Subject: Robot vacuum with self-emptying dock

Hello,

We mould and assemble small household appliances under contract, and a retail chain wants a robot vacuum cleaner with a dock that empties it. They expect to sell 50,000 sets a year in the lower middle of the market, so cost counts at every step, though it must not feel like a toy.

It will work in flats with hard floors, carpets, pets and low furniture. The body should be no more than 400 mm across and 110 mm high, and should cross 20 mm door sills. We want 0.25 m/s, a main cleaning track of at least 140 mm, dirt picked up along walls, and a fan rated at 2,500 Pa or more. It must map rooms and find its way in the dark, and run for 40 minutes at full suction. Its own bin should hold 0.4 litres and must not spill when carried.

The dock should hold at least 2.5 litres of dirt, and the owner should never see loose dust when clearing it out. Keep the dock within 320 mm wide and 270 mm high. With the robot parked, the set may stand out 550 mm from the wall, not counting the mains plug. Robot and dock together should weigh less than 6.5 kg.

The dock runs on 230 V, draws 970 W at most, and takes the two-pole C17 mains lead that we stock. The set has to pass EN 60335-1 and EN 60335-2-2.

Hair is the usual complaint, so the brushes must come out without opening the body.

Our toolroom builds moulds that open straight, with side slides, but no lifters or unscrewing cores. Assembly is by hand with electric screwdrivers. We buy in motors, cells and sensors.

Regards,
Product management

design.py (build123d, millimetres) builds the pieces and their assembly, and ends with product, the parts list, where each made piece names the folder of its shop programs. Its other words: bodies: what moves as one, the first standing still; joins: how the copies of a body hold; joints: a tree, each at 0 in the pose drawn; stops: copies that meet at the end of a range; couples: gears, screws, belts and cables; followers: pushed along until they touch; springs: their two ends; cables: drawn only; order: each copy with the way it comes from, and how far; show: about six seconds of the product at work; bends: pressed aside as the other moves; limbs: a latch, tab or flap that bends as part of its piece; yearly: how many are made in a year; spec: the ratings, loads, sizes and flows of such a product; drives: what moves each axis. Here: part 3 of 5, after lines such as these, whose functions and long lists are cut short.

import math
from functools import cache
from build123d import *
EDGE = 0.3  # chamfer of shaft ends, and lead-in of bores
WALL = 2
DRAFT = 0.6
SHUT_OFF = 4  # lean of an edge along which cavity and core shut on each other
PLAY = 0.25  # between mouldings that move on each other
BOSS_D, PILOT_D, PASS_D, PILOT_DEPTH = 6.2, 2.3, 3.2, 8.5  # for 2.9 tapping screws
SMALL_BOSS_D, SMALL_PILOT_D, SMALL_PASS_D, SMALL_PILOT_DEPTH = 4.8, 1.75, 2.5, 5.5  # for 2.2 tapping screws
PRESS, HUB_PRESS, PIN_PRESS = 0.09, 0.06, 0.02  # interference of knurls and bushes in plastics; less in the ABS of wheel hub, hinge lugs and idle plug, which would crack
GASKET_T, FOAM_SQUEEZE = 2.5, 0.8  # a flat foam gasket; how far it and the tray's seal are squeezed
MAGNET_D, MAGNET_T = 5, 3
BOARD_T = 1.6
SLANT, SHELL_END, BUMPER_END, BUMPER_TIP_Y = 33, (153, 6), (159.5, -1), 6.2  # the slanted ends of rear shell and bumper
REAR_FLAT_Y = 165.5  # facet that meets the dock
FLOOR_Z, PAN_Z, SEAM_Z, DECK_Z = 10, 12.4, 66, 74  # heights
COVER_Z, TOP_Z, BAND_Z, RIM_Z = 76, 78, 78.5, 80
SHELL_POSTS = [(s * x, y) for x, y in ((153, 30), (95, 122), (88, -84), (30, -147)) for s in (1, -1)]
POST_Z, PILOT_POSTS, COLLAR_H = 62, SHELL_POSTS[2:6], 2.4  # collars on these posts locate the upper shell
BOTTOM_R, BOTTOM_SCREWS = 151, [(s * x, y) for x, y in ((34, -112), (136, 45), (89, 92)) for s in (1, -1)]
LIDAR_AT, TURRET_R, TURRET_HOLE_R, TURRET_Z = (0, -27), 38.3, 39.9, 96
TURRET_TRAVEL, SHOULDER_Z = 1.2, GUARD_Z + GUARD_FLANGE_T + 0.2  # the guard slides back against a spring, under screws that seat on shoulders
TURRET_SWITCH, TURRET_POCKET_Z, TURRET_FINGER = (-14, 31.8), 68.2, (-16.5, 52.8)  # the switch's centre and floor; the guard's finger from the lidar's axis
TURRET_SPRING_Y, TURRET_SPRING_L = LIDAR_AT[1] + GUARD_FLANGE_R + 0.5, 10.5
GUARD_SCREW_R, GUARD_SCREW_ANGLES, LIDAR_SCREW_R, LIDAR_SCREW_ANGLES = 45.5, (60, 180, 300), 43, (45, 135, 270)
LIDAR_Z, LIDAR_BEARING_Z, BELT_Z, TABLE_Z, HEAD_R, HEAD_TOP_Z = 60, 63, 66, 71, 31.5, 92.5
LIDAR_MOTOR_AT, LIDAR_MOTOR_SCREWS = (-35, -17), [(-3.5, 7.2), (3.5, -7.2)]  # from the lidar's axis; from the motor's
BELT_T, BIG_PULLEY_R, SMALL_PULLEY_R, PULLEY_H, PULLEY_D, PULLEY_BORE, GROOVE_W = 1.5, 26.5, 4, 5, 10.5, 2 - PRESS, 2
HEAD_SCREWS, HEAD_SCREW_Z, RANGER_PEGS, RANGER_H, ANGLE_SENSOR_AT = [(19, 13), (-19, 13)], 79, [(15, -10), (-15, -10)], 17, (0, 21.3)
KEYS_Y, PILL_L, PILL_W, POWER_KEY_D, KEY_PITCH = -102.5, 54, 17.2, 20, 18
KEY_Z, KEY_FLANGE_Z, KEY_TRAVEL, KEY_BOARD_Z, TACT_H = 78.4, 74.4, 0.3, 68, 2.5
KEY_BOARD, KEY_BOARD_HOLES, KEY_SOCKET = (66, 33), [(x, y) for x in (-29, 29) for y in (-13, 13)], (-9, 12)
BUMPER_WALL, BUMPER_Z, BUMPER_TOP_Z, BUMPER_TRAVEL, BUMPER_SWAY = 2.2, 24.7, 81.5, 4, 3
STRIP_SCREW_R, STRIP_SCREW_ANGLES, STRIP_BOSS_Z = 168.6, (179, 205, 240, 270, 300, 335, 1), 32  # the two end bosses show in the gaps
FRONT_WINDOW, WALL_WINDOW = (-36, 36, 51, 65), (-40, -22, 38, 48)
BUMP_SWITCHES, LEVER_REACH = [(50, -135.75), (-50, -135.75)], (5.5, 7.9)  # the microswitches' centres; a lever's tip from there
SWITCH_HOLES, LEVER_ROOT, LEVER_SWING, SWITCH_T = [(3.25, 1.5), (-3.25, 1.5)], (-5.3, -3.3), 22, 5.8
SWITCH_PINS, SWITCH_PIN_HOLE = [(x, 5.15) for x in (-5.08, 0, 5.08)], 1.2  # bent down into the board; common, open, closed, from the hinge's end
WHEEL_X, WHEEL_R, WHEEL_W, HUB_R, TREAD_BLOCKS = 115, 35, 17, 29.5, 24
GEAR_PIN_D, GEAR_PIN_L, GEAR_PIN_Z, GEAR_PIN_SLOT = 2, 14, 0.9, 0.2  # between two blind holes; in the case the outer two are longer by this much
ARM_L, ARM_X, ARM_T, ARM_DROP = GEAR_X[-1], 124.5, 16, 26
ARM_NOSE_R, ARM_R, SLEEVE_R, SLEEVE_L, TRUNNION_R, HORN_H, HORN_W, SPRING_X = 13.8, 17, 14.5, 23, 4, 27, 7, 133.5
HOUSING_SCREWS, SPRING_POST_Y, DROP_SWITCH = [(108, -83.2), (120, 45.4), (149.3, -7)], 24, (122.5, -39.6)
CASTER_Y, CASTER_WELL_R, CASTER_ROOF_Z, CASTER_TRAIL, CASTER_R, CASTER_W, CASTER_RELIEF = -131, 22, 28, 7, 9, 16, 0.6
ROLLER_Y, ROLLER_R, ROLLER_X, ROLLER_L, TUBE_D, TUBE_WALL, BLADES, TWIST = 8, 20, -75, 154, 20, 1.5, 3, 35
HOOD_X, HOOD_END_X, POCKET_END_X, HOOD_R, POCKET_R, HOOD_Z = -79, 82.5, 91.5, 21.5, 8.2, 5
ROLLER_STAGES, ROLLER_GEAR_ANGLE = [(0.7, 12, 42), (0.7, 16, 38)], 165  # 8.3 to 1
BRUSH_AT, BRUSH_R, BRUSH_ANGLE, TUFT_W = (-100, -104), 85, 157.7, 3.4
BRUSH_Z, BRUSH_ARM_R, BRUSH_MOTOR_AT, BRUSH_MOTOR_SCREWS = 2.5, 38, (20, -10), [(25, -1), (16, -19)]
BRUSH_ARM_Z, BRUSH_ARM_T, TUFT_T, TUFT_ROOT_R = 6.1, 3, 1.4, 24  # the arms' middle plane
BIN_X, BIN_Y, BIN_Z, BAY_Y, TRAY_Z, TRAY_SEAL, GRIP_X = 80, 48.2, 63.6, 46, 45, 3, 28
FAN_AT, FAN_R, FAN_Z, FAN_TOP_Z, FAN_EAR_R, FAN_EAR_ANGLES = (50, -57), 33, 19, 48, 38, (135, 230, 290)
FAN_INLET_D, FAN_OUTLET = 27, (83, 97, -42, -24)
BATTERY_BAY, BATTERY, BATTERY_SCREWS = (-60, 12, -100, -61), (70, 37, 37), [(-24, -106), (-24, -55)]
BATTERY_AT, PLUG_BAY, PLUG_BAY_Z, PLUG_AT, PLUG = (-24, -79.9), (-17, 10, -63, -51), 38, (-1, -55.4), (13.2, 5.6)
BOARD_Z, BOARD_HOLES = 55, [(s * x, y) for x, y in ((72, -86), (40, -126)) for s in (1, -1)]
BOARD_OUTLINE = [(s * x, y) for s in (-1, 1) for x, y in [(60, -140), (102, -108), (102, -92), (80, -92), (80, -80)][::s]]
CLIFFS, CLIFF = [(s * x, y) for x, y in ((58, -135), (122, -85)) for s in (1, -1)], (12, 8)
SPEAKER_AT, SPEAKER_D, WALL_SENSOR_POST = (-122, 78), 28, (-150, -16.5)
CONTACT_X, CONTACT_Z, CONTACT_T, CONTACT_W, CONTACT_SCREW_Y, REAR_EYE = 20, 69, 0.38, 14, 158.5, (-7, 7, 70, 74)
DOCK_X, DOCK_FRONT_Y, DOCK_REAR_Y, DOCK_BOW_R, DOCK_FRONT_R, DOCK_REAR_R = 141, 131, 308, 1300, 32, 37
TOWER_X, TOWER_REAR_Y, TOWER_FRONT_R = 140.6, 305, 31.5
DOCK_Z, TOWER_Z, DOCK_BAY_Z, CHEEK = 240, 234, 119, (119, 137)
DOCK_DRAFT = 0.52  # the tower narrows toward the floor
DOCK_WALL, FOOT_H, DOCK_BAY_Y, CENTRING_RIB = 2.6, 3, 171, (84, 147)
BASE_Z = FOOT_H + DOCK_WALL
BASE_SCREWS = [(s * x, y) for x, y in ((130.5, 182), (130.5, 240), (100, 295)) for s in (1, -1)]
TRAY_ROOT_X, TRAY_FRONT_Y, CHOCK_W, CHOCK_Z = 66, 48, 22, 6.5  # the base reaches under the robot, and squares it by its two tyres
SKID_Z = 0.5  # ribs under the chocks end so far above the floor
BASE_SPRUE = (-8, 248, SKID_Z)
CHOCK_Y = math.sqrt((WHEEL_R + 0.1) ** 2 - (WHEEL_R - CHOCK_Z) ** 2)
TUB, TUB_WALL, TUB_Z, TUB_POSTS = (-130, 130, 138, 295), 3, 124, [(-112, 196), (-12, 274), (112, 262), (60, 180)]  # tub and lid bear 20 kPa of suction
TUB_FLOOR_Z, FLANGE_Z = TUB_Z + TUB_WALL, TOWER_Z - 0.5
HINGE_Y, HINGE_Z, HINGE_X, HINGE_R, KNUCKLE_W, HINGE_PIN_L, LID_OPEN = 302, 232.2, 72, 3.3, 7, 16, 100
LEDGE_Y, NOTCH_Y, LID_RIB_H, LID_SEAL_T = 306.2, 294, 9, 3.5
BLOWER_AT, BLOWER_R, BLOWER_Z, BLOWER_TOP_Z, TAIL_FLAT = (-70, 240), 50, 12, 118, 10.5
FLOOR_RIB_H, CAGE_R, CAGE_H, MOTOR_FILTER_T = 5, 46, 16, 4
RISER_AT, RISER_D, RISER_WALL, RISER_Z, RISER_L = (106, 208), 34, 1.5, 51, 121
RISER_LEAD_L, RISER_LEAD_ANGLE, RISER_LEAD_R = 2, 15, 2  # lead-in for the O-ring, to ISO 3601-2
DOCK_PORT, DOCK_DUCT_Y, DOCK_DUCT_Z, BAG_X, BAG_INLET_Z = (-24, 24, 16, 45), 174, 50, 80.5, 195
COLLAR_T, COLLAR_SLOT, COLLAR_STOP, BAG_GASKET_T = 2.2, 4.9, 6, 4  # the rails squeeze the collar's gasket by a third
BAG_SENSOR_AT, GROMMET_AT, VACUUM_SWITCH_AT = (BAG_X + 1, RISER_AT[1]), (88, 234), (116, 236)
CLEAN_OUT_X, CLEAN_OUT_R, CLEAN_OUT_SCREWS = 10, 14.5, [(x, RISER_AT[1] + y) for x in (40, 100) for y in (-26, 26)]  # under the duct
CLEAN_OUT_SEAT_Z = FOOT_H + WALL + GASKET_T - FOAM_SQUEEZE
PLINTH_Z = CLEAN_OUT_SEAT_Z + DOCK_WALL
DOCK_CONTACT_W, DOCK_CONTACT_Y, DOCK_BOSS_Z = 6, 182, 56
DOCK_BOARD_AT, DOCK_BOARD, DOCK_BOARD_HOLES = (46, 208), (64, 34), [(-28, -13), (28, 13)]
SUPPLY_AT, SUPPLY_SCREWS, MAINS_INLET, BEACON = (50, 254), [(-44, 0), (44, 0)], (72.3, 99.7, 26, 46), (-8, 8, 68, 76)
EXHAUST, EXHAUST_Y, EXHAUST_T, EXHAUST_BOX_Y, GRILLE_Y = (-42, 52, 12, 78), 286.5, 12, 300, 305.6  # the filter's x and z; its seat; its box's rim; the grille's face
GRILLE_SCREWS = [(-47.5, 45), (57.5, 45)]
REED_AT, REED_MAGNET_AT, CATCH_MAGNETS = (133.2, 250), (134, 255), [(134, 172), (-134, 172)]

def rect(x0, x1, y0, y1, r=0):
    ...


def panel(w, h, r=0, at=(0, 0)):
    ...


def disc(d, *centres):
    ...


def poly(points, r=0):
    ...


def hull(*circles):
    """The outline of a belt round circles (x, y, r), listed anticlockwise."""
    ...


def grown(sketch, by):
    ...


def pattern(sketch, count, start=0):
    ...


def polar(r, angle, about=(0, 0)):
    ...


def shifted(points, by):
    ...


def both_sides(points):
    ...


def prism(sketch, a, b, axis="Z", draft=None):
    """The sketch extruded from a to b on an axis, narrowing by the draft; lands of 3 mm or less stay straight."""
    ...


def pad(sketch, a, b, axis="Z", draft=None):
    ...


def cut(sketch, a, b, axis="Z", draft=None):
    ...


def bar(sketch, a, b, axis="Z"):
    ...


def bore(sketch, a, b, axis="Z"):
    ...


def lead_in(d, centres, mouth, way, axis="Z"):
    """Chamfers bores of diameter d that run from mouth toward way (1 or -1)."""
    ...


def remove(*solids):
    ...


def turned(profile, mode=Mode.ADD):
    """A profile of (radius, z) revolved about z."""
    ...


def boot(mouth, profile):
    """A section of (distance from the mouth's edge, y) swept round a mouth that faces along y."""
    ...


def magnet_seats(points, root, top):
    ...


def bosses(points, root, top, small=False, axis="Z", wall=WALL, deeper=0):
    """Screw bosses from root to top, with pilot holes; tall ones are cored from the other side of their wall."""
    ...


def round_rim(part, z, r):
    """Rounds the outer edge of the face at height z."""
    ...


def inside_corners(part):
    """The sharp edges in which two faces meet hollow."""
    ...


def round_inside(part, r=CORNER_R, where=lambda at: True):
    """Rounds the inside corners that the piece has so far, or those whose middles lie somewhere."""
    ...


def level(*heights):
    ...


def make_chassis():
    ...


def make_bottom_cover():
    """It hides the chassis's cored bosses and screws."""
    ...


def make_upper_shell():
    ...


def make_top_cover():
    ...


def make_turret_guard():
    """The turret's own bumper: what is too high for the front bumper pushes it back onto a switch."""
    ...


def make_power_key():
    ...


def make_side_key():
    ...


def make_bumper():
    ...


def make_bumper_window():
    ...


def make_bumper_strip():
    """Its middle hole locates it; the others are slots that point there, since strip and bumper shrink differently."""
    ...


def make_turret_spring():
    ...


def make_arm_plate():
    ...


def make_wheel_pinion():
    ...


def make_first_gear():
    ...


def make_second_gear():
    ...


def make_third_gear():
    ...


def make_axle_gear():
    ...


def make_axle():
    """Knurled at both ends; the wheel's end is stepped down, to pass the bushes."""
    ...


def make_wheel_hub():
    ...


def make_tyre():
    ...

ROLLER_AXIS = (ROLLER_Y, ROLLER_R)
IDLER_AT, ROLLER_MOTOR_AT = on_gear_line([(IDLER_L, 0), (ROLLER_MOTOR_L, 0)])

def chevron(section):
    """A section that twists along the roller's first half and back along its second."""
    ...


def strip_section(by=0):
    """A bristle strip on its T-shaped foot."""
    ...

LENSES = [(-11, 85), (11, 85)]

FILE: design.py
# Boards and contacts

def board(outline, holes, d):
    with BuildPart() as p:
        pad(outline, 0, BOARD_T)
        cut(disc(d, *holes), 0, BOARD_T)
    return p.part


def make_main_board():
    return board(poly(BOARD_OUTLINE) - disc(SWITCH_PIN_HOLE, *[pin for at in BUMP_SWITCHES for pin in shifted(SWITCH_PINS, at)]), BOARD_HOLES, 3.2)


def make_key_board():
    return board(panel(*KEY_BOARD), KEY_BOARD_HOLES, 2.7)


def make_dock_board():
    return board(panel(*DOCK_BOARD), DOCK_BOARD_HOLES, 2.7)


CONTACT_BEND_R = 1.2
CONTACT_PATH = [(CONTACT_SCREW_Y - 4.5, CONTACT_Z - CONTACT_T / 2), (REAR_FLAT_Y + 0.5, CONTACT_Z - CONTACT_T / 2), (REAR_FLAT_Y + 0.5, TOP_Z - 1)]
DOCK_CONTACT_PATH = [(DOCK_CONTACT_Y + 4, DOCK_BOSS_Z + CONTACT_T / 2), (175.5, DOCK_BOSS_Z + CONTACT_T / 2), (175.5, 76), (REAR_FLAT_Y + 0.6, 76), (REAR_FLAT_Y + 0.6, 70.5)]


def contact(path, width, screw_y):
    """A strip bent along a path of (y, z), with a screw hole in its foot."""
    with BuildPart() as p:
        with BuildLine(Plane.YZ) as line:
            FilletPolyline(*path, radius=CONTACT_BEND_R + CONTACT_T / 2)
        with BuildSketch(Plane.XZ.offset(-path[0][0])):
            with Locations((0, path[0][1])):
                Rectangle(width, CONTACT_T)
        sweep(path=line.wire())
        cut(disc(SMALL_PASS_D, (0, screw_y)), path[0][1] - 1, path[0][1] + 1)
    return p.part


def make_charge_contact():
    return contact(CONTACT_PATH, CONTACT_W, CONTACT_SCREW_Y)


def make_dock_contact():
    return contact(DOCK_CONTACT_PATH, DOCK_CONTACT_W, DOCK_CONTACT_Y)


# Dock

def dock_outline(half, rear, front_r):
    with BuildSketch() as s:
        add(rect(-half, half, 100, rear) & disc(2 * DOCK_BOW_R, (0, DOCK_FRONT_Y + DOCK_BOW_R)))
        fillet(s.vertices().group_by(Axis.Y)[-1], DOCK_REAR_R)
        fillet(s.vertices().filter_by(lambda v: v.Y < DOCK_BAY_Y and abs(v.X) > 1), front_r)
    return s.sketch


def tower_outline(z=TOWER_Z, by=0):
    """The tower's outside at height z, or so much further in."""
    top, inward = dock_outline(TOWER_X, TOWER_REAR_Y, TOWER_FRONT_R), by + (TOWER_Z - z) * math.tan(math.radians(DOCK_DRAFT))
    return grown(top, -inward) if inward else top


def bay_outline(by=0):
    """The robot backs in between two flared cheeks."""
    flare = lambda y: (CHEEK[0] - (y - CHEEK[1]) * math.tan(math.radians(SLANT)), y)
    (x0, y0), (x1, y1) = flare(100), flare(DOCK_BAY_Y)
    with BuildSketch() as s:
        add(poly([(-x0, y0), (x0, y0), (x1, y1), (-x1, y1)]))
        fillet(s.vertices().group_by(Axis.Y)[-1], 20)
    return grown(s.sketch, by) if by else s.sketch


def lid_sill_z():
    """The open lid's rear edge rests on the tub's ledge, and that on the tower's lowered rear wall."""
    turn = math.radians(LID_OPEN)
    return HINGE_Z - ((DOCK_REAR_Y - HINGE_Y) - (LEDGE_Y - HINGE_Y) * math.cos(turn)) / math.sin(turn)


def exhaust_slots():
    x0, x1, z0, z1 = EXHAUST
    return Sketch([rect(x, x + 26, z, z + 3, 1).face() for x in range(x0 + 5, x1 - 10, 29) for z in range(z0 + 5, z1 - 6, 6)])

def tower_openings():
    front = grown(rect(*DOCK_PORT, 4), 2.4) + rect(*BEACON, 1) + [panel(DOCK_CONTACT_W + 2, 9, 1, (x, 73.2)) for x in (CONTACT_X, -CONTACT_X)]
    rear = rect(*MAINS_INLET, 1) + grown(rect(*EXHAUST, 2), 0.4) + disc(BOSS_D + 0.6, *GRILLE_SCREWS)
    windows = {"-Y": prism(front, DOCK_BAY_Y + 3, DOCK_BAY_Y - 2, "Y", 0), "+Y": prism(rear, TOWER_REAR_Y - 5.2, TOWER_REAR_Y + 1, "Y", 0)}
    return windows, prism(rect(-150, 150, NOTCH_Y, 320), lid_sill_z() - TUB_WALL, TOWER_Z, draft=-SHUT_OFF)


def make_dock_tower():
    windows, lid_notch = tower_openings()
    room = prism(tower_outline(by=DOCK_WALL), TOWER_Z, BASE_Z, draft=DOCK_DRAFT) - prism(bay_outline(DOCK_WALL), FOOT_H, DOCK_BAY_Z + DOCK_WALL, draft=DOCK_DRAFT)
    with BuildPart() as p:
        pad(tower_outline(), TOWER_Z, FOOT_H, draft=DOCK_DRAFT)
        cut(bay_outline(), FOOT_H, DOCK_BAY_Z, draft=DOCK_DRAFT)
        remove(room)
        chamfer(inside_corners(p).filter_by(lambda edge: level(DOCK_BAY_Z + DOCK_WALL)(edge @ 0.5)), DOCK_WALL / 2)  # behind the bay's bowed lintel
        round_inside(p, DOCK_WALL / 2, lambda at: BASE_Z + 1 < at.Z < DOCK_BAY_Z + 1 or at.Z > DOCK_BAY_Z + 2 * DOCK_WALL)
        # Two ribs under the overhang centre the robot, and stop it before the contacts are bent too far
        for x, y in both_sides([CENTRING_RIB]):
            pad(rect(x - 1.4, x + 1.4, y, DOCK_BAY_Y + 1), DOCK_BAY_Z, SEAM_Z - 4, draft=DOCK_DRAFT)
        cut(base_outline(-0.05) + grown(wheel_tray(), 0.3), FOOT_H, BASE_Z)
        # Bosses for the base, each tied to the wall by two splayed gussets
        for (x, y), outward in zip(BASE_SCREWS, (0, 180, 0, 180, 90, 90)):
            gussets = [Pos(x, y) * Rot(0, 0, outward + splay) * rect(2, 8.2, -0.9, 0.9) for splay in (-40, 40)]
            pad(disc(BOSS_D + 0.6, (x, y)) + gussets, BASE_Z, BASE_Z + PILOT_DEPTH + 1.5)
        cut(disc(PILOT_D + 0.1, *BASE_SCREWS), BASE_Z, BASE_Z + PILOT_DEPTH)
        lead_in(PILOT_D + 0.1, BASE_SCREWS, BASE_Z, 1)
        remove(*windows.values(), lid_notch)
    return p.part


def base_outline(by):
    return tower_outline(BASE_Z, DOCK_WALL + by) - bay_outline(DOCK_WALL + by)


def wheel_tray():
    inner, outer = WHEEL_X - CHOCK_W / 2, WHEEL_X + CHOCK_W / 2
    half = [(inner - 6, TRAY_FRONT_Y), (inner, TRAY_FRONT_Y - 6), (inner, CHOCK_Y), (outer, CHOCK_Y), (outer, TRAY_FRONT_Y), (TRAY_ROOT_X, DOCK_BAY_Y - 3), (TRAY_ROOT_X, DOCK_DUCT_Y + 4)]
    return poly(half + [(-x, y) for x, y in half[::-1]])


def dock_duct_outline():
    """It ends round under the riser, with no dead corners."""
    (x, y), r, half = RISER_AT, RISER_D / 2 + 4.3, DOCK_PORT[1] + 5
    return poly([(-half, DOCK_DUCT_Y), (half, DOCK_DUCT_Y), (half, y - r), (x, y - r), (x, y + r), (2, y + r), (-half, y - 12)], 3.5) + hull((x - 20, y, r), (x, y, r))


def clean_out(by=0):
    return hull((CLEAN_OUT_X, RISER_AT[1], CLEAN_OUT_R + by), (*RISER_AT, CLEAN_OUT_R + by))


def clean_out_flange(by=0):
    return clean_out(4.5 + by) + [hull((x, y, 4 + by), (x, RISER_AT[1], 6 + by)) for x, y in CLEAN_OUT_SCREWS]


def exhaust_box_room():
    """The filter's pocket, the slots behind its seat, and the pilot holes for the grille."""
    pocket = prism(grown(rect(*EXHAUST, 2), 0.2), EXHAUST_Y, EXHAUST_BOX_Y + 1, "Y", -DRAFT)
    return pocket + prism(exhaust_slots(), EXHAUST_Y + 0.1, EXHAUST_Y - 2.8, "Y") + prism(disc(PILOT_D, *GRILLE_SCREWS), EXHAUST_BOX_Y + 1, EXHAUST_BOX_Y - PILOT_DEPTH, "Y", 0)


def blower_tail(by=0):
    return disc(26 + 2 * by) & rect(-30, 30, -TAIL_FLAT - by, TAIL_FLAT + by)


def make_dock_base():
    with BuildPart() as p:
        pad(base_outline(PLAY) + wheel_tray(), FOOT_H, BASE_Z)
        cut(disc(PASS_D, *BASE_SCREWS), FOOT_H, BASE_Z)
        for x in (WHEEL_X, -WHEEL_X):
            for z0, z1 in ((BASE_Z, CHOCK_Z), (FOOT_H, SKID_Z)):
                pad(panel(CHOCK_W, DOCK_WALL, at=(x, CHOCK_Y + DOCK_WALL / 2)), z0, z1)
        pad(disc(10, BASE_SPRUE[:2]), FOOT_H, BASE_SPRUE[2])  # dimple for the gate
        cut(disc(5, BASE_SPRUE[:2]), BASE_Z, FOOT_H + 0.2)
        # The duct stands on a plinth, in whose hollow underside the clean-out cover lies
        pad(dock_duct_outline() + clean_out_flange(PLAY + DOCK_WALL), PLINTH_Z, BASE_Z, draft=-DRAFT)
        cut(grown(dock_duct_outline(), -DOCK_WALL) + clean_out_flange(PLAY), FOOT_H, CLEAN_OUT_SEAT_Z)
        cut(clean_out(), CLEAN_OUT_SEAT_Z, PLINTH_Z)
        pad(disc(SMALL_BOSS_D, *CLEAN_OUT_SCREWS), CLEAN_OUT_SEAT_Z, FOOT_H + WALL)
        pad(disc(SMALL_BOSS_D, *CLEAN_OUT_SCREWS), PLINTH_Z, PLINTH_Z + 2.6)
        bore(disc(SMALL_PILOT_D, *CLEAN_OUT_SCREWS), FOOT_H, FOOT_H + WALL + SMALL_PILOT_DEPTH)
        inner = grown(dock_duct_outline(), -WALL - 0.15)
        pad(inner - grown(inner, -1.2), PLINTH_Z, PLINTH_Z + 1.5)  # locates the duct for welding
        # Blower cradle; the flats of its cup take the starting torque
        pad(pattern(rect(16, 50, -0.9, 0.9), 6, 30).moved(Pos(BLOWER_AT)), BASE_Z, BASE_Z + 6)
        pad(Pos(BLOWER_AT) * blower_tail(7), BASE_Z, BLOWER_Z + 8)
        cut(Pos(BLOWER_AT) * blower_tail(5), BLOWER_Z + 8, BASE_Z)
        # Posts for the tub, bosses for the supply
        pad(disc(8, *TUB_POSTS), TUB_Z, BASE_Z, draft=-DRAFT)
        bore(disc(PILOT_D, *TUB_POSTS), TUB_Z, TUB_Z - PILOT_DEPTH)
        cut(disc(4.6, *TUB_POSTS), TUB_Z - PILOT_DEPTH - 1.5, FOOT_H, draft=-DRAFT)
        bosses(shifted(SUPPLY_SCREWS, SUPPLY_AT), BASE_Z, BASE_Z + 8)
        # Box for the exhaust filter, open to the rear, on a plinth that is cored from below
        x0, x1, z0, z1 = EXHAUST
        pad(rect(x0 - 2.2, x1 + 2.2, EXHAUST_Y - 1.8, EXHAUST_BOX_Y - 0.8), z1 + 2.4, BASE_Z, draft=-DRAFT)
        for x, z in GRILLE_SCREWS:
            pad(rect(x - 3.4, x + 3.4, EXHAUST_BOX_Y - PILOT_DEPTH - 1.5, EXHAUST_BOX_Y - 0.05), z + 3.4, BASE_Z, draft=-DRAFT)
            cut(rect(x - 1.4, x + 1.4, EXHAUST_BOX_Y - PILOT_DEPTH + 0.8, EXHAUST_BOX_Y - 2.2), z - 3.4, FOOT_H, draft=-DRAFT)
        cut(rect(x0, x1, EXHAUST_Y, EXHAUST_BOX_Y - 2.6), FOOT_H, z0 - 2.6)
        remove(exhaust_box_room())
    return p.part


def make_clean_out_cover():
    """Its plug lies flush with the duct's floor. Taken off, it bares the whole run, and the riser's mouth."""
    with BuildPart() as p:
        pad(clean_out_flange(), FOOT_H, FOOT_H + WALL)
        pad(clean_out(-PLAY), FOOT_H + WALL, PLINTH_Z)
        cut(clean_out(-PLAY - WALL), FOOT_H, PLINTH_Z - WALL)
        cut(disc(SMALL_PASS_D, *CLEAN_OUT_SCREWS), FOOT_H, FOOT_H + WALL)
    return p.part


def make_clean_out_gasket():
    with BuildPart() as p:
        bar(clean_out(4.2) - clean_out(), 0, GASKET_T)
    return p.part


def make_exhaust_grille():
    """Its spigot presses the filter on its seat; its two spacers pass the tower's wall and bear on the base."""
    mouth, wall_y = rect(*EXHAUST, 2), lambda z: TOWER_REAR_Y - (TOWER_Z - z) * math.tan(math.radians(DOCK_DRAFT))
    with BuildPart() as p:
        pad(grown(mouth, 3) + hull(*[(*at, 5.5) for at in GRILLE_SCREWS]), GRILLE_Y, GRILLE_Y - 3, "Y")
        bore(poly([(wall_y(0), 0), (wall_y(100), 100), (290, 100), (290, 0)]), -100, 100, "X")
        pad(mouth - grown(mouth, -WALL), GRILLE_Y - 1, EXHAUST_Y + EXHAUST_T - FOAM_SQUEEZE, "Y")
        pad(disc(BOSS_D, *GRILLE_SCREWS), GRILLE_Y - 1, EXHAUST_BOX_Y, "Y")
        cut(disc(PASS_D, *GRILLE_SCREWS), EXHAUST_BOX_Y, GRILLE_Y, "Y", -DRAFT)
        cut(exhaust_slots(), GRILLE_Y, GRILLE_Y - 3, "Y")
    return p.part


def dock_duct_mouth():
    return prism(grown(rect(*DOCK_PORT, 4), 1.9), DOCK_DUCT_Y + 3, DOCK_DUCT_Y - 1, "Y", 0)


def make_dock_duct():
    with BuildPart() as p:
        pad(dock_duct_outline(), PLINTH_Z, DOCK_DUCT_Z)
        cut(grown(dock_duct_outline(), -WALL), PLINTH_Z, DOCK_DUCT_Z - WALL)
        # The riser plugs into an O-ring 34 x 2, and lifts out with the tub
        pad(disc(RISER_D + 7, RISER_AT), DOCK_DUCT_Z, DOCK_DUCT_Z + 10)
        cut(disc(RISER_D + 3.2, RISER_AT), DOCK_DUCT_Z + 10, DOCK_DUCT_Z + 7)
        cut(disc(RISER_D + 0.4, RISER_AT), DOCK_DUCT_Z + 7, DOCK_DUCT_Z)
        lead_in(RISER_D + 3.2, [RISER_AT], DOCK_DUCT_Z + 10, -1)
        cut(disc(RISER_D - 2 * RISER_WALL, RISER_AT), DOCK_DUCT_Z - WALL, DOCK_DUCT_Z)
        bosses(both_sides([(CONTACT_X, DOCK_CONTACT_Y)]), DOCK_DUCT_Z, DOCK_BOSS_Z, small=True, deeper=1.2)
        bosses(shifted(DOCK_BOARD_HOLES, DOCK_BOARD_AT), DOCK_DUCT_Z, DOCK_BOSS_Z, small=True)
        remove(dock_duct_mouth())
    return p.part


def make_port_seal():
    """A grommet in the duct's wall, with a thin lip that the robot's own push lays against its bin."""
    flange, bead, tip = DOCK_BAY_Y - 0.4, DOCK_DUCT_Y + WALL + 0.4, REAR_FLAT_Y - 1.3
    with BuildPart() as p:
        boot(rect(*DOCK_PORT, 4), [(0, flange - 1.8), (3.6, tip), (4.1, tip + 0.4), (0.9, flange - 1.8), (4.6, flange - 1.8), (4.6, flange),
                                   (2.2, flange), (2.2, bead), (2.6, bead), (1.4, bead + 1.6), (0, bead + 1.6)])
    return p.part


RISER_TIP_D = RISER_D - 2 * RISER_LEAD_L * math.tan(math.radians(RISER_LEAD_ANGLE))


def make_riser():
    """Both ends have the lead-in, so it goes in either way up."""
    r, tip, inside = RISER_D / 2, RISER_TIP_D / 2, RISER_D / 2 - RISER_WALL
    with BuildPart() as p:
        turned([(inside, 0), (tip, 0), (r, RISER_LEAD_L), (r, RISER_L - RISER_LEAD_L), (tip, RISER_L), (inside, RISER_L)])
        fillet(p.edges().filter_by(GeomType.CIRCLE).group_by(SortBy.RADIUS)[-1], RISER_LEAD_R)
    return p.part


HOLDER_Z, RAIL_TOP_Z, LAND_W = RISER_Z + RISER_L - 10, BAG_INLET_Z + 23, 46
COLLAR = Pos(BAG_X, 0, HOLDER_Z) * Rot(0, -DRAFT, 0) * Pos(-BAG_X, 0, -HOLDER_Z)  # on the drafted lips of the holder's rails


def bag_inlet():
    return prism(panel(32, 30, 2, (RISER_AT[1], BAG_INLET_Z)), BAG_X + COLLAR_SLOT - 1.4, RISER_AT[0], "X")


def make_bag_holder():
    """Elbow on the riser; the bag's collar slides down its two rails, which press its gasket on a land, and ends in the bag sensor's slot."""
    (x, y), r, face, back, top = RISER_AT, RISER_D / 2 + 2.3, BAG_X + COLLAR_SLOT, BAG_X - 2.2, BAG_INLET_Z + 17.4
    with BuildPart() as p:
        pad(disc(2 * r, RISER_AT) + rect(face, x, y - r, y + r), HOLDER_Z, top)
        pad(rect(face, face + 3, y - 32, y + 32), HOLDER_Z, RAIL_TOP_Z)
        round_inside(p)
        land = poly([(face, HOLDER_Z + 1), (face + 1.5, HOLDER_Z + 1), (face + 1.5, RAIL_TOP_Z - 1), (face, RAIL_TOP_Z - 4.5)])  # parallel to the lips, with a lead-in
        add(COLLAR * prism(land, y - LAND_W / 2, y + LAND_W / 2, "Y", 0))
        for s in (1, -1):
            pad(rect(back, face + 2, y + s * 29.3, y + s * 32) + rect(back, BAG_X, y + s * 25, y + s * 31), HOLDER_Z, RAIL_TOP_Z)
            pad(rect(back + 1, face + 1, y + s * 25.5, y + s * 27.3), HOLDER_Z, HOLDER_Z + COLLAR_STOP)
            cut(poly([(face + 2.4, y + s * 9.5), (face + 2.4, y + s * 17), (face + 10.5, y + s * 17)], 0.8), HOLDER_Z, BAG_INLET_Z - 17.4)
        pad(rect(back, face + 1, y - 32, y + 32) - disc(3.2, BAG_SENSOR_AT), HOLDER_Z, HOLDER_Z + WALL)
        cut(disc(RISER_D + 0.24, RISER_AT), HOLDER_Z, HOLDER_Z + 10)
        lead_in(RISER_D + 0.24, [RISER_AT], HOLDER_Z, 1)
        cut(disc(RISER_TIP_D - 0.6, RISER_AT), HOLDER_Z + 10, top - 2.4)
        round_inside(p, where=level(top - 2.4))
        round_inside(p, where=lambda at: abs(at.Y - y) > 29 and at.X > BAG_X + 2 and at.Z > HOLDER_Z + COLLAR_STOP)
        remove(bag_inlet())
    return p.part


def hinge_bores(d):
    return {way: prism(disc(d, (HINGE_Y, HINGE_Z)), s * (HINGE_X - 11), s * (HINGE_X + 11), "X", 0) for way, s in (("+X", 1), ("-X", -1))}


def tub_ledge(top):
    """The step at the tub's rear: it shuts the tower under the hinge, and stops the open lid."""
    return prism(dock_outline(TOWER_X, LEDGE_Y, TOWER_FRONT_R) & rect(-150, 150, NOTCH_Y + 0.3, 320), lid_sill_z() - TUB_WALL, top, draft=-DRAFT)


def make_bag_tub():
    top, floor, flange, sill = TOWER_Z + 1, TUB_FLOOR_Z, tower_outline(by=DOCK_WALL + 0.3), lid_sill_z()
    seal_r = BLOWER_R + 3
    lug = hull((HINGE_Y, HINGE_Z, HINGE_R), (TUB[3] + 0.4, HINGE_Z, 1)) + rect(TUB[3] - 0.6, HINGE_Y, sill - 1, HINGE_Z)
    with BuildPart() as p:
        pad(rect(*TUB, 30), FLANGE_Z, TUB_Z)
        pad(flange & rect(-150, 150, 100, NOTCH_Y), FLANGE_Z - TUB_WALL, FLANGE_Z)
        round_inside(p, TUB_WALL / 2, lambda at: at.Z < FLANGE_Z - 1 and at.Y < NOTCH_Y - WALL)
        pad(flange & rect(-150, 150, NOTCH_Y - WALL, NOTCH_Y + 0.6), FLANGE_Z, sill - TUB_WALL)
        add(tub_ledge(sill))
        round_inside(p, TUB_WALL / 2, lambda at: level(sill - TUB_WALL)(at) and at.Y > NOTCH_Y)
        pad(rect(*TUB, 30), FLANGE_Z, top)
        for x, y in CATCH_MAGNETS:
            pad(flange & panel(10, 9, at=(x, y)), FLANGE_Z - TUB_WALL, FLANGE_Z - MAGNET_T - WALL)
        cut(disc(MAGNET_D + 0.15, *CATCH_MAGNETS), FLANGE_Z, FLANGE_Z - MAGNET_T)
        cut(grown(rect(*TUB, 30), -TUB_WALL), top, floor)
        round_inside(p, TUB_WALL / 2, level(floor))
        for x in (HINGE_X, -HINGE_X):
            for s in (1, -1):
                bar(lug, x + s * (KNUCKLE_W / 2 + PLAY), x + s * HINGE_PIN_L / 2, "X")
        remove(*hinge_bores(3 - PIN_PRESS).values())
        # Grille over the blower, too fine for a finger or a test pin, with a rim for its filter; under it a ring centres the blower's seal
        pad(disc(84, BLOWER_AT) - disc(80.4, BLOWER_AT), floor, floor + 3)
        slots = Sketch([rect(x, x + 20, y - 1.2, y + 1.2).face() for x in (-32, -10, 12) for y in range(-28, 29, 4)]) & disc(66)
        cut(Pos(BLOWER_AT) * Sketch(slots.faces().filter_by(lambda face: face.area > 10)), TUB_Z, floor)
        pad(Pos(BLOWER_AT) * (disc(2 * seal_r + 5) - rect(-18, 18, 0, 60)), TUB_Z, TUB_Z - 11)
        cut(disc(2 * seal_r - 0.3, BLOWER_AT), TUB_Z, TUB_Z - 11, draft=-DRAFT)
        cut(disc(2 * seal_r + 2, BLOWER_AT), TUB_Z - 11, TUB_Z - 7, draft=20)
        # Collar for the riser; holes for the screws, the bag sensor's grommet and the vacuum switch
        pad(disc(RISER_D + 4.6, RISER_AT), TUB_Z, TUB_Z - 6)
        round_inside(p, where=lambda at: level(TUB_Z)(at) and at.Y < BLOWER_AT[1])
        cut(disc(RISER_D + 0.24, RISER_AT), TUB_Z - 6, floor)
        lead_in(RISER_D + 0.24, [RISER_AT], TUB_Z - 6, 1)
        cut(disc(PASS_D, *TUB_POSTS) + disc(6, GROMMET_AT) + disc(4.1, VACUUM_SWITCH_AT), TUB_Z, floor)
        # Ribs keep the bag off the floor, and lead the air to the intake cage; those below stiffen the floor
        channels = Sketch([rect(TUB[0], BAG_X - 8, y - 0.9, y + 0.9).face() for y in range(156, 285, 16)]) & grown(rect(*TUB, 30), -TUB_WALL - 6)
        pad(channels - disc(2 * CAGE_R + 3, BLOWER_AT) - disc(9, *TUB_POSTS), floor, floor + FLOOR_RIB_H)
        for x in range(8, 75, 22):
            pad(rect(x - 0.9, x + 0.9, DOCK_BAY_Y + 6, TUB[3] - 4), TUB_Z, TUB_Z - 9)
    return p.part


def make_intake_cage():
    """It stands round the motor filter's rim, holds the filter down, and keeps the bag off it."""
    with BuildPart() as p:
        for r in (6, 19, 32, CAGE_R):
            pad(disc(2 * r) - disc(2 * r - 3.6), CAGE_H, CAGE_H - 3)
        pad(pattern(rect(4.8, CAGE_R - 0.4, -0.9, 0.9), 10), CAGE_H, 0)
        cut(disc(84.5), 0, MOTOR_FILTER_T)
    return p.part


def make_dock_lid():
    outline, under = dock_outline(DOCK_X, DOCK_REAR_Y, DOCK_FRONT_R), DOCK_Z - DOCK_WALL
    with BuildPart() as p:
        pad(outline, TOWER_Z, DOCK_Z)
        round_rim(p, DOCK_Z, 0.8)
        cut(grown(outline, -WALL), TOWER_Z, under)
        for s in (1, -1):  # hinge knuckles
            knuckle = disc(2 * HINGE_R, (HINGE_Y, HINGE_Z)) + rect(HINGE_Y - HINGE_R, HINGE_Y + HINGE_R, HINGE_Z, under)
            bar(knuckle, s * (HINGE_X - KNUCKLE_W / 2), s * (HINGE_X + KNUCKLE_W / 2), "X")
        remove(*hinge_bores(3.25).values())
        # Magnet seats and pads meet the tub's flange when the blower draws the lid down; the ribs then prop the tub's rim
        magnet_seats([*CATCH_MAGNETS, REED_MAGNET_AT], under, FLANGE_Z + 0.2)
        for at, size in (((45, TUB[2] - 1.3), (30, 1.6)), ((-45, TUB[2] - 1.3), (30, 1.6)), ((-REED_MAGNET_AT[0] + 2, REED_MAGNET_AT[1]), (1.6, 30))):
            pad(panel(*size, at=at), under, FLANGE_Z + 0.2)
        for x in range(-105, 106, 21):
            pad(rect(x - 0.8, x + 0.8, 100, 320) & grown(rect(*TUB, 30), -TUB_WALL - 0.8), under, under - LID_RIB_H)
    return p.part


def make_lid_seal():
    with BuildPart() as p:
        bar(grown(rect(*TUB, 30), 0.2) - grown(rect(*TUB, 30), -TUB_WALL - 0.5), 0, LID_SEAL_T)
    return p.part


def make_blower_seal():
    """It also covers the blower's steel top, as far as the eye."""
    r = BLOWER_R
    with BuildPart() as p:
        turned([(17, BLOWER_TOP_Z), (r - 1.1, BLOWER_TOP_Z), (r - 1.1, BLOWER_TOP_Z - 10), (r + 3, BLOWER_TOP_Z - 10), (r + 3, BLOWER_TOP_Z + 3),
                (40, BLOWER_TOP_Z + 3), (38.5, TUB_Z + 0.8), (35.5, TUB_Z + 0.8), (34, BLOWER_TOP_Z + 1.5), (17, BLOWER_TOP_Z + 1.5)])
    return p.part


def make_blower_foot():
    with BuildPart() as p:
        pad(blower_tail(5.3), BLOWER_Z + 8, BASE_Z)
        cut(blower_tail(-0.3), BLOWER_Z + 8, BLOWER_Z, draft=0)
        cut(disc(16), BASE_Z, BLOWER_Z)
    return p.part


def make_motor_filter():
    with BuildPart() as p:
        bar(disc(82), 0, MOTOR_FILTER_T)
    return p.part


# Bought parts, to their catalogue sizes

def screw(d, length, head_d, head_h, tip):
    """Cross-recessed pan head."""
    with BuildPart() as p:
        turned([(0, -length), (tip[0] / 2, -length), (d / 2, tip[1] - length), (d / 2, 0), (head_d / 2, 0), (head_d / 2, head_h / 2), (head_d * 0.32, head_h), (0, head_h)])
        bore(panel(d, d / 4) + panel(d / 4, d), head_h, head_h * 0.4)
    return p.part


def tapping_screw(d, length):
    return screw(d, length, 1.9 * d, 0.83 * d, (0.2 * d, 0.8 * d))


def machine_screw(d, length):
    return screw(d, length, *{2: (4, 1.6), 2.5: (5, 2.1), 3: (5.6, 2.4)}[d], (0.77 * d, 0.12 * d))


def ring(inside, outside, length, z=0):
    with BuildPart() as p:
        bar(disc(outside) - disc(inside) if inside else disc(outside), z, z + length)
    return p.part


def dowel(d, length):
    with BuildPart() as p:
        bar(disc(d), 0, length)
        chamfer(p.edges().filter_by(GeomType.CIRCLE), d / 10)
    return p.part


def block(sketch, z0, z1):
    with BuildPart() as p:
        bar(sketch, z0, z1)
    return p.part


def o_ring(inside, cord):
    with BuildPart() as p:
        Torus((inside + cord) / 2, cord / 2)
    return p.part


def flanged_bush(inside, outside, length):
    with BuildPart() as p:
        bar(disc(outside), 0, length)
        bar(disc(outside + 2), length - 0.6, length)
        bore(disc(inside), 0, length)
    return p.part


def wings(half, root, catch, w):
    """Two snap arms of a panel-mounted part, at x = half and -half. They run down from root, and catch under a wall at z = catch."""
    for s in (1, -1):
        bar(poly([(s * (half + u), z) for u, z in ((-1, root), (-0.1, root), (-0.1, catch), (0.6, catch), (-0.3, catch - 1.6), (-1, catch - 1.6))]), -w / 2, w / 2, "Y")


def motor_can(d, length, boss_d, shaft, holes, thread, encoder=False):
    with BuildPart() as p:
        bar(disc(d), -length, 0)
        fillet(p.edges().filter_by(GeomType.CIRCLE), 0.8)
        bar(disc(boss_d), -length - 1.5, 1.5)
        if encoder:
            bar(disc(d - 0.6), -length - 2.7, -length - 1.5)
        bore(disc(shaft + 0.1), -length - 3, 2)
        bore(disc(thread, *holes), -4.2, 0)
    return p.part


def motor_shaft(d, z0, z1, magnet=False):
    with BuildPart() as p:
        bar(disc(d), z0, z1)
        chamfer(p.edges().sort_by(Axis.Z)[-1], EDGE)
        if magnet:
            bar(disc(14), z0, z0 + 2.5)
    return p.part


def brush_gearmotor():
    with BuildPart() as p:
        bar(hull((0, 0, 13), (*BRUSH_MOTOR_AT, 16.5)), PAN_Z, PAN_Z + 13)
        bar(disc(32, BRUSH_MOTOR_AT), PAN_Z + 13, PAN_Z + 32)
        bar(disc(12), FLOOR_Z, PAN_Z)
        bore(disc(7.3), FLOOR_Z, PAN_Z + 10)
        bore(disc(2.5, *BRUSH_MOTOR_SCREWS), PAN_Z, PAN_Z + 7)
    return p.part


def brush_shaft():
    with BuildPart() as p:
        bar(disc(7.2), FLOOR_Z - 0.6, PAN_Z + 9.8)
        bar(panel(5, 5), BRUSH_Z + 3.9, FLOOR_Z)
        bore(disc(2.5), BRUSH_Z, BRUSH_Z + 12)
    return p.part


def bristle_tuft():
    low, high = BRUSH_ARM_Z - TUFT_T / 2, BRUSH_ARM_Z + TUFT_T / 2
    side = poly([(TUFT_ROOT_R, low), (BRUSH_ARM_R + 0.3, low), (BRUSH_R, 0), (BRUSH_R, TUFT_T), (BRUSH_ARM_R + 0.3, high), (TUFT_ROOT_R, high)])
    with BuildPart() as p:
        bar(side, -TUFT_W / 2, TUFT_W / 2, "Y")
    return p.part


def bristle_strip():
    with BuildPart() as p:
        add(chevron(strip_section()))
    return p.part


def fan_housing():
    outlet = Pos(-FAN_AT[0], -FAN_AT[1]) * rect(*FAN_OUTLET, 2)
    neck = lambda r: hull((18, 8, r), (40, 24, r))
    with BuildPart() as p:
        bar(disc(2 * FAN_R), FAN_Z + 7, FAN_TOP_Z)
        bar(disc(44), FAN_Z - 3, FAN_Z + 7)
        bar(grown(outlet, 3.2) + neck(10), FAN_TOP_Z - 18, FAN_TOP_Z)
        for a in FAN_EAR_ANGLES:
            bar(hull((*polar(FAN_R - 5, a), 5), (*polar(FAN_EAR_R, a), 4)), FAN_Z + 5, FAN_Z + 8)
        bore(disc(2 * FAN_R - 3) + neck(7), FAN_TOP_Z - 16, FAN_TOP_Z - 1.5)
        bore(disc(FAN_INLET_D) + outlet, FAN_TOP_Z - 16, FAN_TOP_Z)
        bore(disc(3.1), FAN_Z - 1, FAN_TOP_Z)
        bore(disc(PASS_D, *[polar(FAN_EAR_R, a) for a in FAN_EAR_ANGLES]), FAN_Z, FAN_Z + 8)
    return p.part


def impeller(d, z0, z1, shaft, foot):
    with BuildPart() as p:
        bar(disc(shaft), foot, z0 + 3)
        bar(disc(d), z0, z0 + 1.5)
        bar(pattern(poly([polar(0.22 * d, 0), polar(0.49 * d, 48), polar(0.49 * d, 53), polar(0.22 * d, 8)]), 9), z0 + 1.5, z1)
    return p.part


def blower_housing():
    with BuildPart() as p:
        turned([(0, BLOWER_Z), (13, BLOWER_Z), (13, BLOWER_Z + 12), (36, BLOWER_Z + 18), (36, 80), (BLOWER_R, 82), (BLOWER_R, BLOWER_TOP_Z), (17, BLOWER_TOP_Z),
                (17, BLOWER_TOP_Z - 1.5), (BLOWER_R - 1.5, BLOWER_TOP_Z - 1.5), (BLOWER_R - 1.5, 100), (4.05, 100), (4.05, BLOWER_Z + 4), (0, BLOWER_Z + 4)])
        bore(disc(9, *[polar(42.5, a) for a in range(0, 360, 30)]), 78, 101)
        bore(disc(30) - rect(-20, 20, -TAIL_FLAT, TAIL_FLAT), BLOWER_Z, BLOWER_Z + 10)
    return p.part


def lidar_belt():
    path = lambda by: hull((0, 0, BIG_PULLEY_R + by), (*LIDAR_MOTOR_AT, SMALL_PULLEY_R + by))
    return block(path(BELT_T) - path(0), BELT_Z - BELT_T / 2, BELT_Z + BELT_T / 2)


def ranger():
    foot = TABLE_Z + WALL
    with BuildPart() as p:
        bar(rect(-19, 19, -20, -5, 3), foot, foot + RANGER_H)
        bar(disc(8, *LENSES), -19, -24.5, "Y")
        bore(disc(3, *RANGER_PEGS), foot, foot + 4)
    return p.part


def fork_sensor():
    with BuildPart() as p:
        bar(rect(-2, 2, 18.6, 24.4), LIDAR_Z + WALL, BELT_Z + 3)
        bore(rect(-3, 3, 20, 22.7), BELT_Z - 1, BELT_Z + 3)
        bar(disc(3, ANGLE_SENSOR_AT), LIDAR_Z - 1, LIDAR_Z + WALL)
    return p.part


def microswitch(pins=()):
    with BuildPart() as p:
        bar(panel(12.8, 6.5) - disc(2, *SWITCH_HOLES), -SWITCH_T / 2, SWITCH_T / 2)
        bore(disc(1.4, LEVER_ROOT), -1.8, 1.8)
        for x, y in pins:
            bar(rect(x - 0.45, x + 0.45, 3, y + 0.2), -0.2, 0.2)
            bar(panel(0.9, 0.4, at=(x, y)), 0, -SWITCH_T / 2 - BOARD_T - 1.4)
    return p.part


def microswitch_lever():
    (x, y), (u, v) = LEVER_REACH, LEVER_ROOT
    blade = poly([(u, v - 0.6), (x - 1.5, -y), (x + 1.3, -y), (x + 1.3, 0.25 - y), (x - 1.45, 0.25 - y), (u, v - 0.33)])
    return block(blade + disc(1.36, LEVER_ROOT), -1.78, 1.78)


def tact_switch():
    with BuildPart() as p:
        bar(panel(5.2, 5.2, 0.8), 0, 1.8)
        bore(disc(2.6), 0.5, 1.8)
    return p.part


def cliff_sensor():
    with BuildPart() as p:
        bar(panel(CLIFF[0] - 3.6, CLIFF[1] - 0.1), FLOOR_Z, PAN_Z)
        bar(panel(CLIFF[0] - 3.6, CLIFF[1] + 2), PAN_Z, PAN_Z + 8)
        bar(panel(CLIFF[0] - 0.2, CLIFF[1] + 2), PAN_Z + 8, PAN_Z + 10)
        wings(CLIFF[0] / 2, PAN_Z + 8, FLOOR_Z, 4)
        bore(disc(3.2, (-2, 0), (2, 0)), FLOOR_Z, FLOOR_Z + 1)
    return p.part


def wall_sensor():
    y0, y1, z0, z1 = WALL_WINDOW
    with BuildPart() as p:
        bar(rect(-155, -146, y0, y1, 1), WHEEL_R, z1)
        bar(hull((*WALL_SENSOR_POST, 3.5), (-150.5, y1 - 3, 4)) - disc(PASS_D, WALL_SENSOR_POST), WHEEL_R, WHEEL_R + WALL)
        bar(disc(5, (y0 + 5, (z0 + z1) / 2), (y1 - 5, (z0 + z1) / 2)), -155, -157, "X")
    return p.part


def eye(window, y0, y1):
    """An infrared module in a dark housing, bonded into its window."""
    with BuildPart() as p:
        bar(grown(window, -0.05), y0, y1, "Y")
    return p.part


def speaker():
    r = SPEAKER_D / 2
    with BuildPart() as p:
        turned([(0, 2), (5, 2.5), (r - 2, 0.6), (r - 2, 0), (r, 0), (r, 2.6), (8, 3.6), (8, 5), (0, 5)])
    return p.part


def slip_ring():
    with BuildPart() as p:
        bar(disc(12.5), LIDAR_Z - 5, LIDAR_Z + 9)
        bar(disc(15.4), LIDAR_Z + WALL, LIDAR_Z + WALL + 1.5)
        bore(disc(5.1), LIDAR_Z - 4.2, LIDAR_Z + 9)
    return p.part


def battery_pack():
    with BuildPart() as p:
        bar(panel(BATTERY[1], BATTERY[2], 9, (0, BATTERY[2] / 2)), -BATTERY[0] / 2, BATTERY[0] / 2, "X")
    return p.part


def battery_socket():
    """With the pack's plug in it. It is drawn upside down, with the niche's roof at z = 0."""
    with BuildPart() as p:
        bar(panel(PLUG[0] - 3.6, PLUG[1] - 0.1), -7, 0)
        bar(panel(PLUG[0] - 3.6, PLUG[1] + 1.4), 0, 16)
        bar(panel(PLUG[0] - 0.2, PLUG[1] + 1.4), 7, 9)
        wings(PLUG[0] / 2, 7, -WALL, 4)
    return p.part


def filter_frame(x0, x1, y0, y1):
    return rect(x0, x1, y0, y1, 2) - rect(x0 + 4, x1 - 4, y0 + 4, y1 - 4)


def pleated_filter(x0, x1, y0, y1, t):
    """It stands on its gasket, whose face is z = 0."""
    with BuildPart() as p:
        bar(filter_frame(x0, x1, y0, y1), GASKET_T, t)
        count = round((x1 - x0 - 7) / 2.5)
        folds = [(x0 + 3.5 + (x1 - x0 - 7) * k / count, GASKET_T + 0.2 + (t - GASKET_T - 1.8) * (k % 2)) for k in range(count + 1)]
        bar(poly(folds + [(x, z + 1.4) for x, z in folds[::-1]]), y0 + 3, y1 - 3, "Y")
    return p.part


def dust_bag():
    """Nonwoven bag of 3 litres, swelled to the tub and over the intake cage; its collar stands off it on a short neck."""
    y, floor, top, side = RISER_AT[1], TUB_FLOOR_Z + FLOOR_RIB_H, DOCK_Z - DOCK_WALL - LID_RIB_H - 0.3, BAG_X - 3.2
    outline = grown(rect(*TUB, 30), -TUB_WALL - 1.5) - rect(side, TUB[1], y - 34, y + 34)
    cage = lambda by: prism(disc(2 * (CAGE_R + 0.5 + by), BLOWER_AT), floor, TUB_FLOOR_Z + CAGE_H + by, draft=0)
    with BuildPart() as p:
        bar(outline, floor, top)
        remove(cage(0), prism(grown(outline, -0.8), floor + 0.8, top - 0.8, draft=0) - cage(0.8))
        bar(disc(36, (y, BAG_INLET_Z)), side - 0.5, BAG_X, "X")
        add(COLLAR * prism(rect(y - 29, y + 29, HOLDER_Z + COLLAR_STOP, BAG_INLET_Z + 32, 1), BAG_X, BAG_X + COLLAR_T, "X", 0))
        bore(disc(30, (y, BAG_INLET_Z)), side - 2, BAG_X + 4, "X")
    return p.part


def bag_gasket():
    with BuildPart() as p:
        bar(panel(44, 42, 8) - panel(32, 30, 2), 0, BAG_GASKET_T, "X")
    return p.part


def grommet():
    with BuildPart() as p:
        turned([(1.4, -1.2), (3.3, -1.2), (4, 0), (3.1, 0), (3.1, TUB_WALL), (4.5, TUB_WALL), (4.5, TUB_WALL + 1.2), (1.4, TUB_WALL + 1.2)])
    return p.part


def vacuum_switch():
    with BuildPart() as p:
        turned([(0, -12), (8, -12), (8, 0), (2, 0), (2, TUB_WALL + 1), (0.8, TUB_WALL + 1), (0.8, -2), (0, -2)])
    return p.part


def supply_module():
    with BuildPart() as p:
        bar(panel(96, 44, 2) - disc(PASS_D, *SUPPLY_SCREWS), 0, WALL)
        bar(panel(78, 42, 2), WALL, 28)
    return p.part

def mains_inlet():
    """IEC 60320 C18 for a cut-out of 27.4 x 20, with the wall's outside at z = 0; its blades stand 14 apart."""
    w, h = MAINS_INLET[1] - MAINS_INLET[0], MAINS_INLET[3] - MAINS_INLET[2]
    with BuildPart() as p:
        bar(panel(w - 0.2, h - 0.2, 1), -20, 0)
        bar(panel(30.5, 22.5, 2), 0, 2)
        for s in (1, -1):  # snap wings in the side walls
            bore(panel(3, 7, at=(s * w / 2, 0)), -DOCK_WALL - 2.4, 0)
        wings(w / 2, 0, -DOCK_WALL - 0.05, 5)
        bore(panel(24, 16.2, 3) - panel(2, 4, at=(-7, 0)) - panel(2, 4, at=(7, 0)), 2, -15)
    return p.part


# Places

def facing(at, way):
    """Puts a part's z along way: for a screw, way is the side of its head."""
    return Location(Plane(origin=at, z_dir=way))


def from_above(points, z):
    return [Pos(x, y, z) for x, y in points]


def from_below(points, z):
    return [Pos(x, y, z) * Rot(180, 0, 0) for x, y in points]


SIDES = {"left": 1, "right": -1}
ARMS = [Location(Plane((s * ARM_X, -ARM_L, WHEEL_R), x_dir=(0, 1, 0), z_dir=(s, 0, 0))) for s in SIDES.values()]
AXLES = [arm * Pos(ARM_L, 0, 0) for arm in ARMS]
TO_ROLLER = (0, *polar(-1, ROLLER_GEAR_ANGLE))
ROLLER_DRIVE = Location(Plane((HOOD_X, *ROLLER_MOTOR_AT), x_dir=TO_ROLLER, z_dir=(-1, 0, 0)))
ROLLER = Location(Plane((ROLLER_X, *ROLLER_AXIS), x_dir=TO_ROLLER, z_dir=(1, 0, 0)))
LIDAR, CASTER, BRUSH = Pos(*LIDAR_AT), Pos(0, CASTER_Y), Pos(*BRUSH_AT) * Rot(0, 0, BRUSH_ANGLE)
LIDAR_MOTOR = LIDAR * Pos(*LIDAR_MOTOR_AT, LIDAR_Z)
KEY_XS = (0, KEY_PITCH, -KEY_PITCH)
SWITCHES = [*(Pos(s * DROP_SWITCH[0], DROP_SWITCH[1], WHEEL_R + ARM_R + WALL + SWITCH_T / 2) * Rot(0, 90 - 90 * s, 0) for s in SIDES.values()), Pos(*TURRET_SWITCH, TURRET_POCKET_Z + SWITCH_T / 2)]
BOARD_SWITCHES = from_above(BUMP_SWITCHES, BOARD_Z + BOARD_T + SWITCH_T / 2)
TURRET_SPRING_AT = (0, TURRET_SPRING_Y, TURRET_POCKET_Z + 3)
FAN_EARS = [polar(FAN_EAR_R, a, FAN_AT) for a in FAN_EAR_ANGLES]
FILTER_SEAT = Pos(0, 0, TRAY_Z + WALL - FOAM_SQUEEZE)
EXHAUST_SEAT = Location(Plane((sum(EXHAUST[:2]), EXHAUST_Y - FOAM_SQUEEZE, 0), x_dir=(-1, 0, 0), z_dir=(0, 1, 0)))
BULKHEAD = Pos(0, BAY_Y, PAN_Z) * Rot(DRAFT, 0, 0) * Pos(0, -BAY_Y, -PAN_Z)  # on the bay's drafted front wall
BIN_REAR = Pos(0, REAR_FLAT_Y, BIN_Z) * Rot(-DRAFT, 0, 0) * Pos(0, 0, -BIN_Z)  # on the bin's drafted rear wall
BIN_FRONT = Pos(0, BIN_Y + WALL, BIN_Z) * Rot(DRAFT, 0, 0) * Pos(0, 0, -BIN_Z)  # inside its drafted front wall
TOWER_REAR = Pos(0, TOWER_REAR_Y, TOWER_Z) * Rot(-DOCK_DRAFT, 0, 0) * Pos(0, 0, -TOWER_Z)

if __name__ == "__main__":
    long_screw, longer_screw, small_screw, case_screw = (tapping_screw(*size) for size in ((2.9, 9.5), (2.9, 13), (2.2, 6.5), (2.2, 9.5)))
    m3x5, m25x5, m25x6, m25x8, m2x5 = (machine_screw(*size) for size in ((3, 5), (2.5, 5), (2.5, 6), (2.5, 8), (2, 5)))
    side_key, arm_plate, wheel_pinion, first_gear, second_gear, third_gear, axle_gear, axle, wheel_hub, tyre = (make() for make in (
        make_side_key, make_arm_plate, make_wheel_pinion, make_first_gear, make_second_gear, make_third_gear, make_axle_gear, make_axle, make_wheel_hub, make_tyre))
    gear_pin, strip, magnet = dowel(GEAR_PIN_D, GEAR_PIN_L), bristle_strip(), ring(0, MAGNET_D, MAGNET_T)
    assembly = Compound(children=[
        make_chassis(),  # Chassis-1
        make_bottom_cover(),  # Bottom cover-1
        *[at * small_screw for at in from_below(BOTTOM_SCREWS, FLOOR_Z - WALL + 0.8)],  # Bottom screw
        make_upper_shell(),  # Upper shell-1
        *[at * long_screw for at in from_below(SHELL_POSTS, POST_Z - WALL)],  # Shell screw
        make_top_cover(),  # Top cover-1
        LIDAR * make_turret_guard(),  # Turret guard-1
        *[LIDAR * at * screw(2.2, 6.5, 7, 1.7, (0.44, 1.76)) for at in from_above([polar(GUARD_SCREW_R, a) for a in GUARD_SCREW_ANGLES], SHOULDER_Z)],  # Turret screw
        facing(TURRET_SPRING_AT, (0, 1, 0)) * make_turret_spring(),  # Turret spring-1
        Pos(0, KEYS_Y) * make_power_key(),  # Power key-1
        *[Pos(x, KEYS_Y) * Rot(0, 0, 180 * (x < 0)) * side_key for x in KEY_XS[1:]],  # Side key
        Pos(0, KEYS_Y, KEY_BOARD_Z) * make_key_board(),  # Key board-1
        *[Pos(x, KEYS_Y, KEY_BOARD_Z + BOARD_T) * tact_switch() for x in KEY_XS],  # Tact switch
        *[Pos(x, KEYS_Y, KEY_BOARD_Z + BOARD_T) * ring(0, 2.5, TACT_H - 0.5 - KEY_TRAVEL, 0.5 + KEY_TRAVEL) for x in KEY_XS],  # Tact button
        *[at * small_screw for at in from_below(shifted(KEY_BOARD_HOLES, (0, KEYS_Y)), KEY_BOARD_Z)],  # Key board screw
        *[Pos(x, 0) * make_charge_contact() for x in (CONTACT_X, -CONTACT_X)],  # Charge contact
        *[at * small_screw for at in from_below(both_sides([(CONTACT_X, CONTACT_SCREW_Y)]), CONTACT_Z - CONTACT_T)],  # Contact screw
        eye(rect(*REAR_EYE), REAR_FLAT_Y - 9, REAR_FLAT_Y - 0.1),  # Rear eye-1
        make_bumper(),  # Bumper-1
        make_bumper_window(),  # Bumper window-1
        make_bumper_strip(),  # Bumper strip-1
        *[at * small_screw for at in from_below([polar(STRIP_SCREW_R, a) for a in STRIP_SCREW_ANGLES], BUMPER_Z - WALL)],  # Strip screw
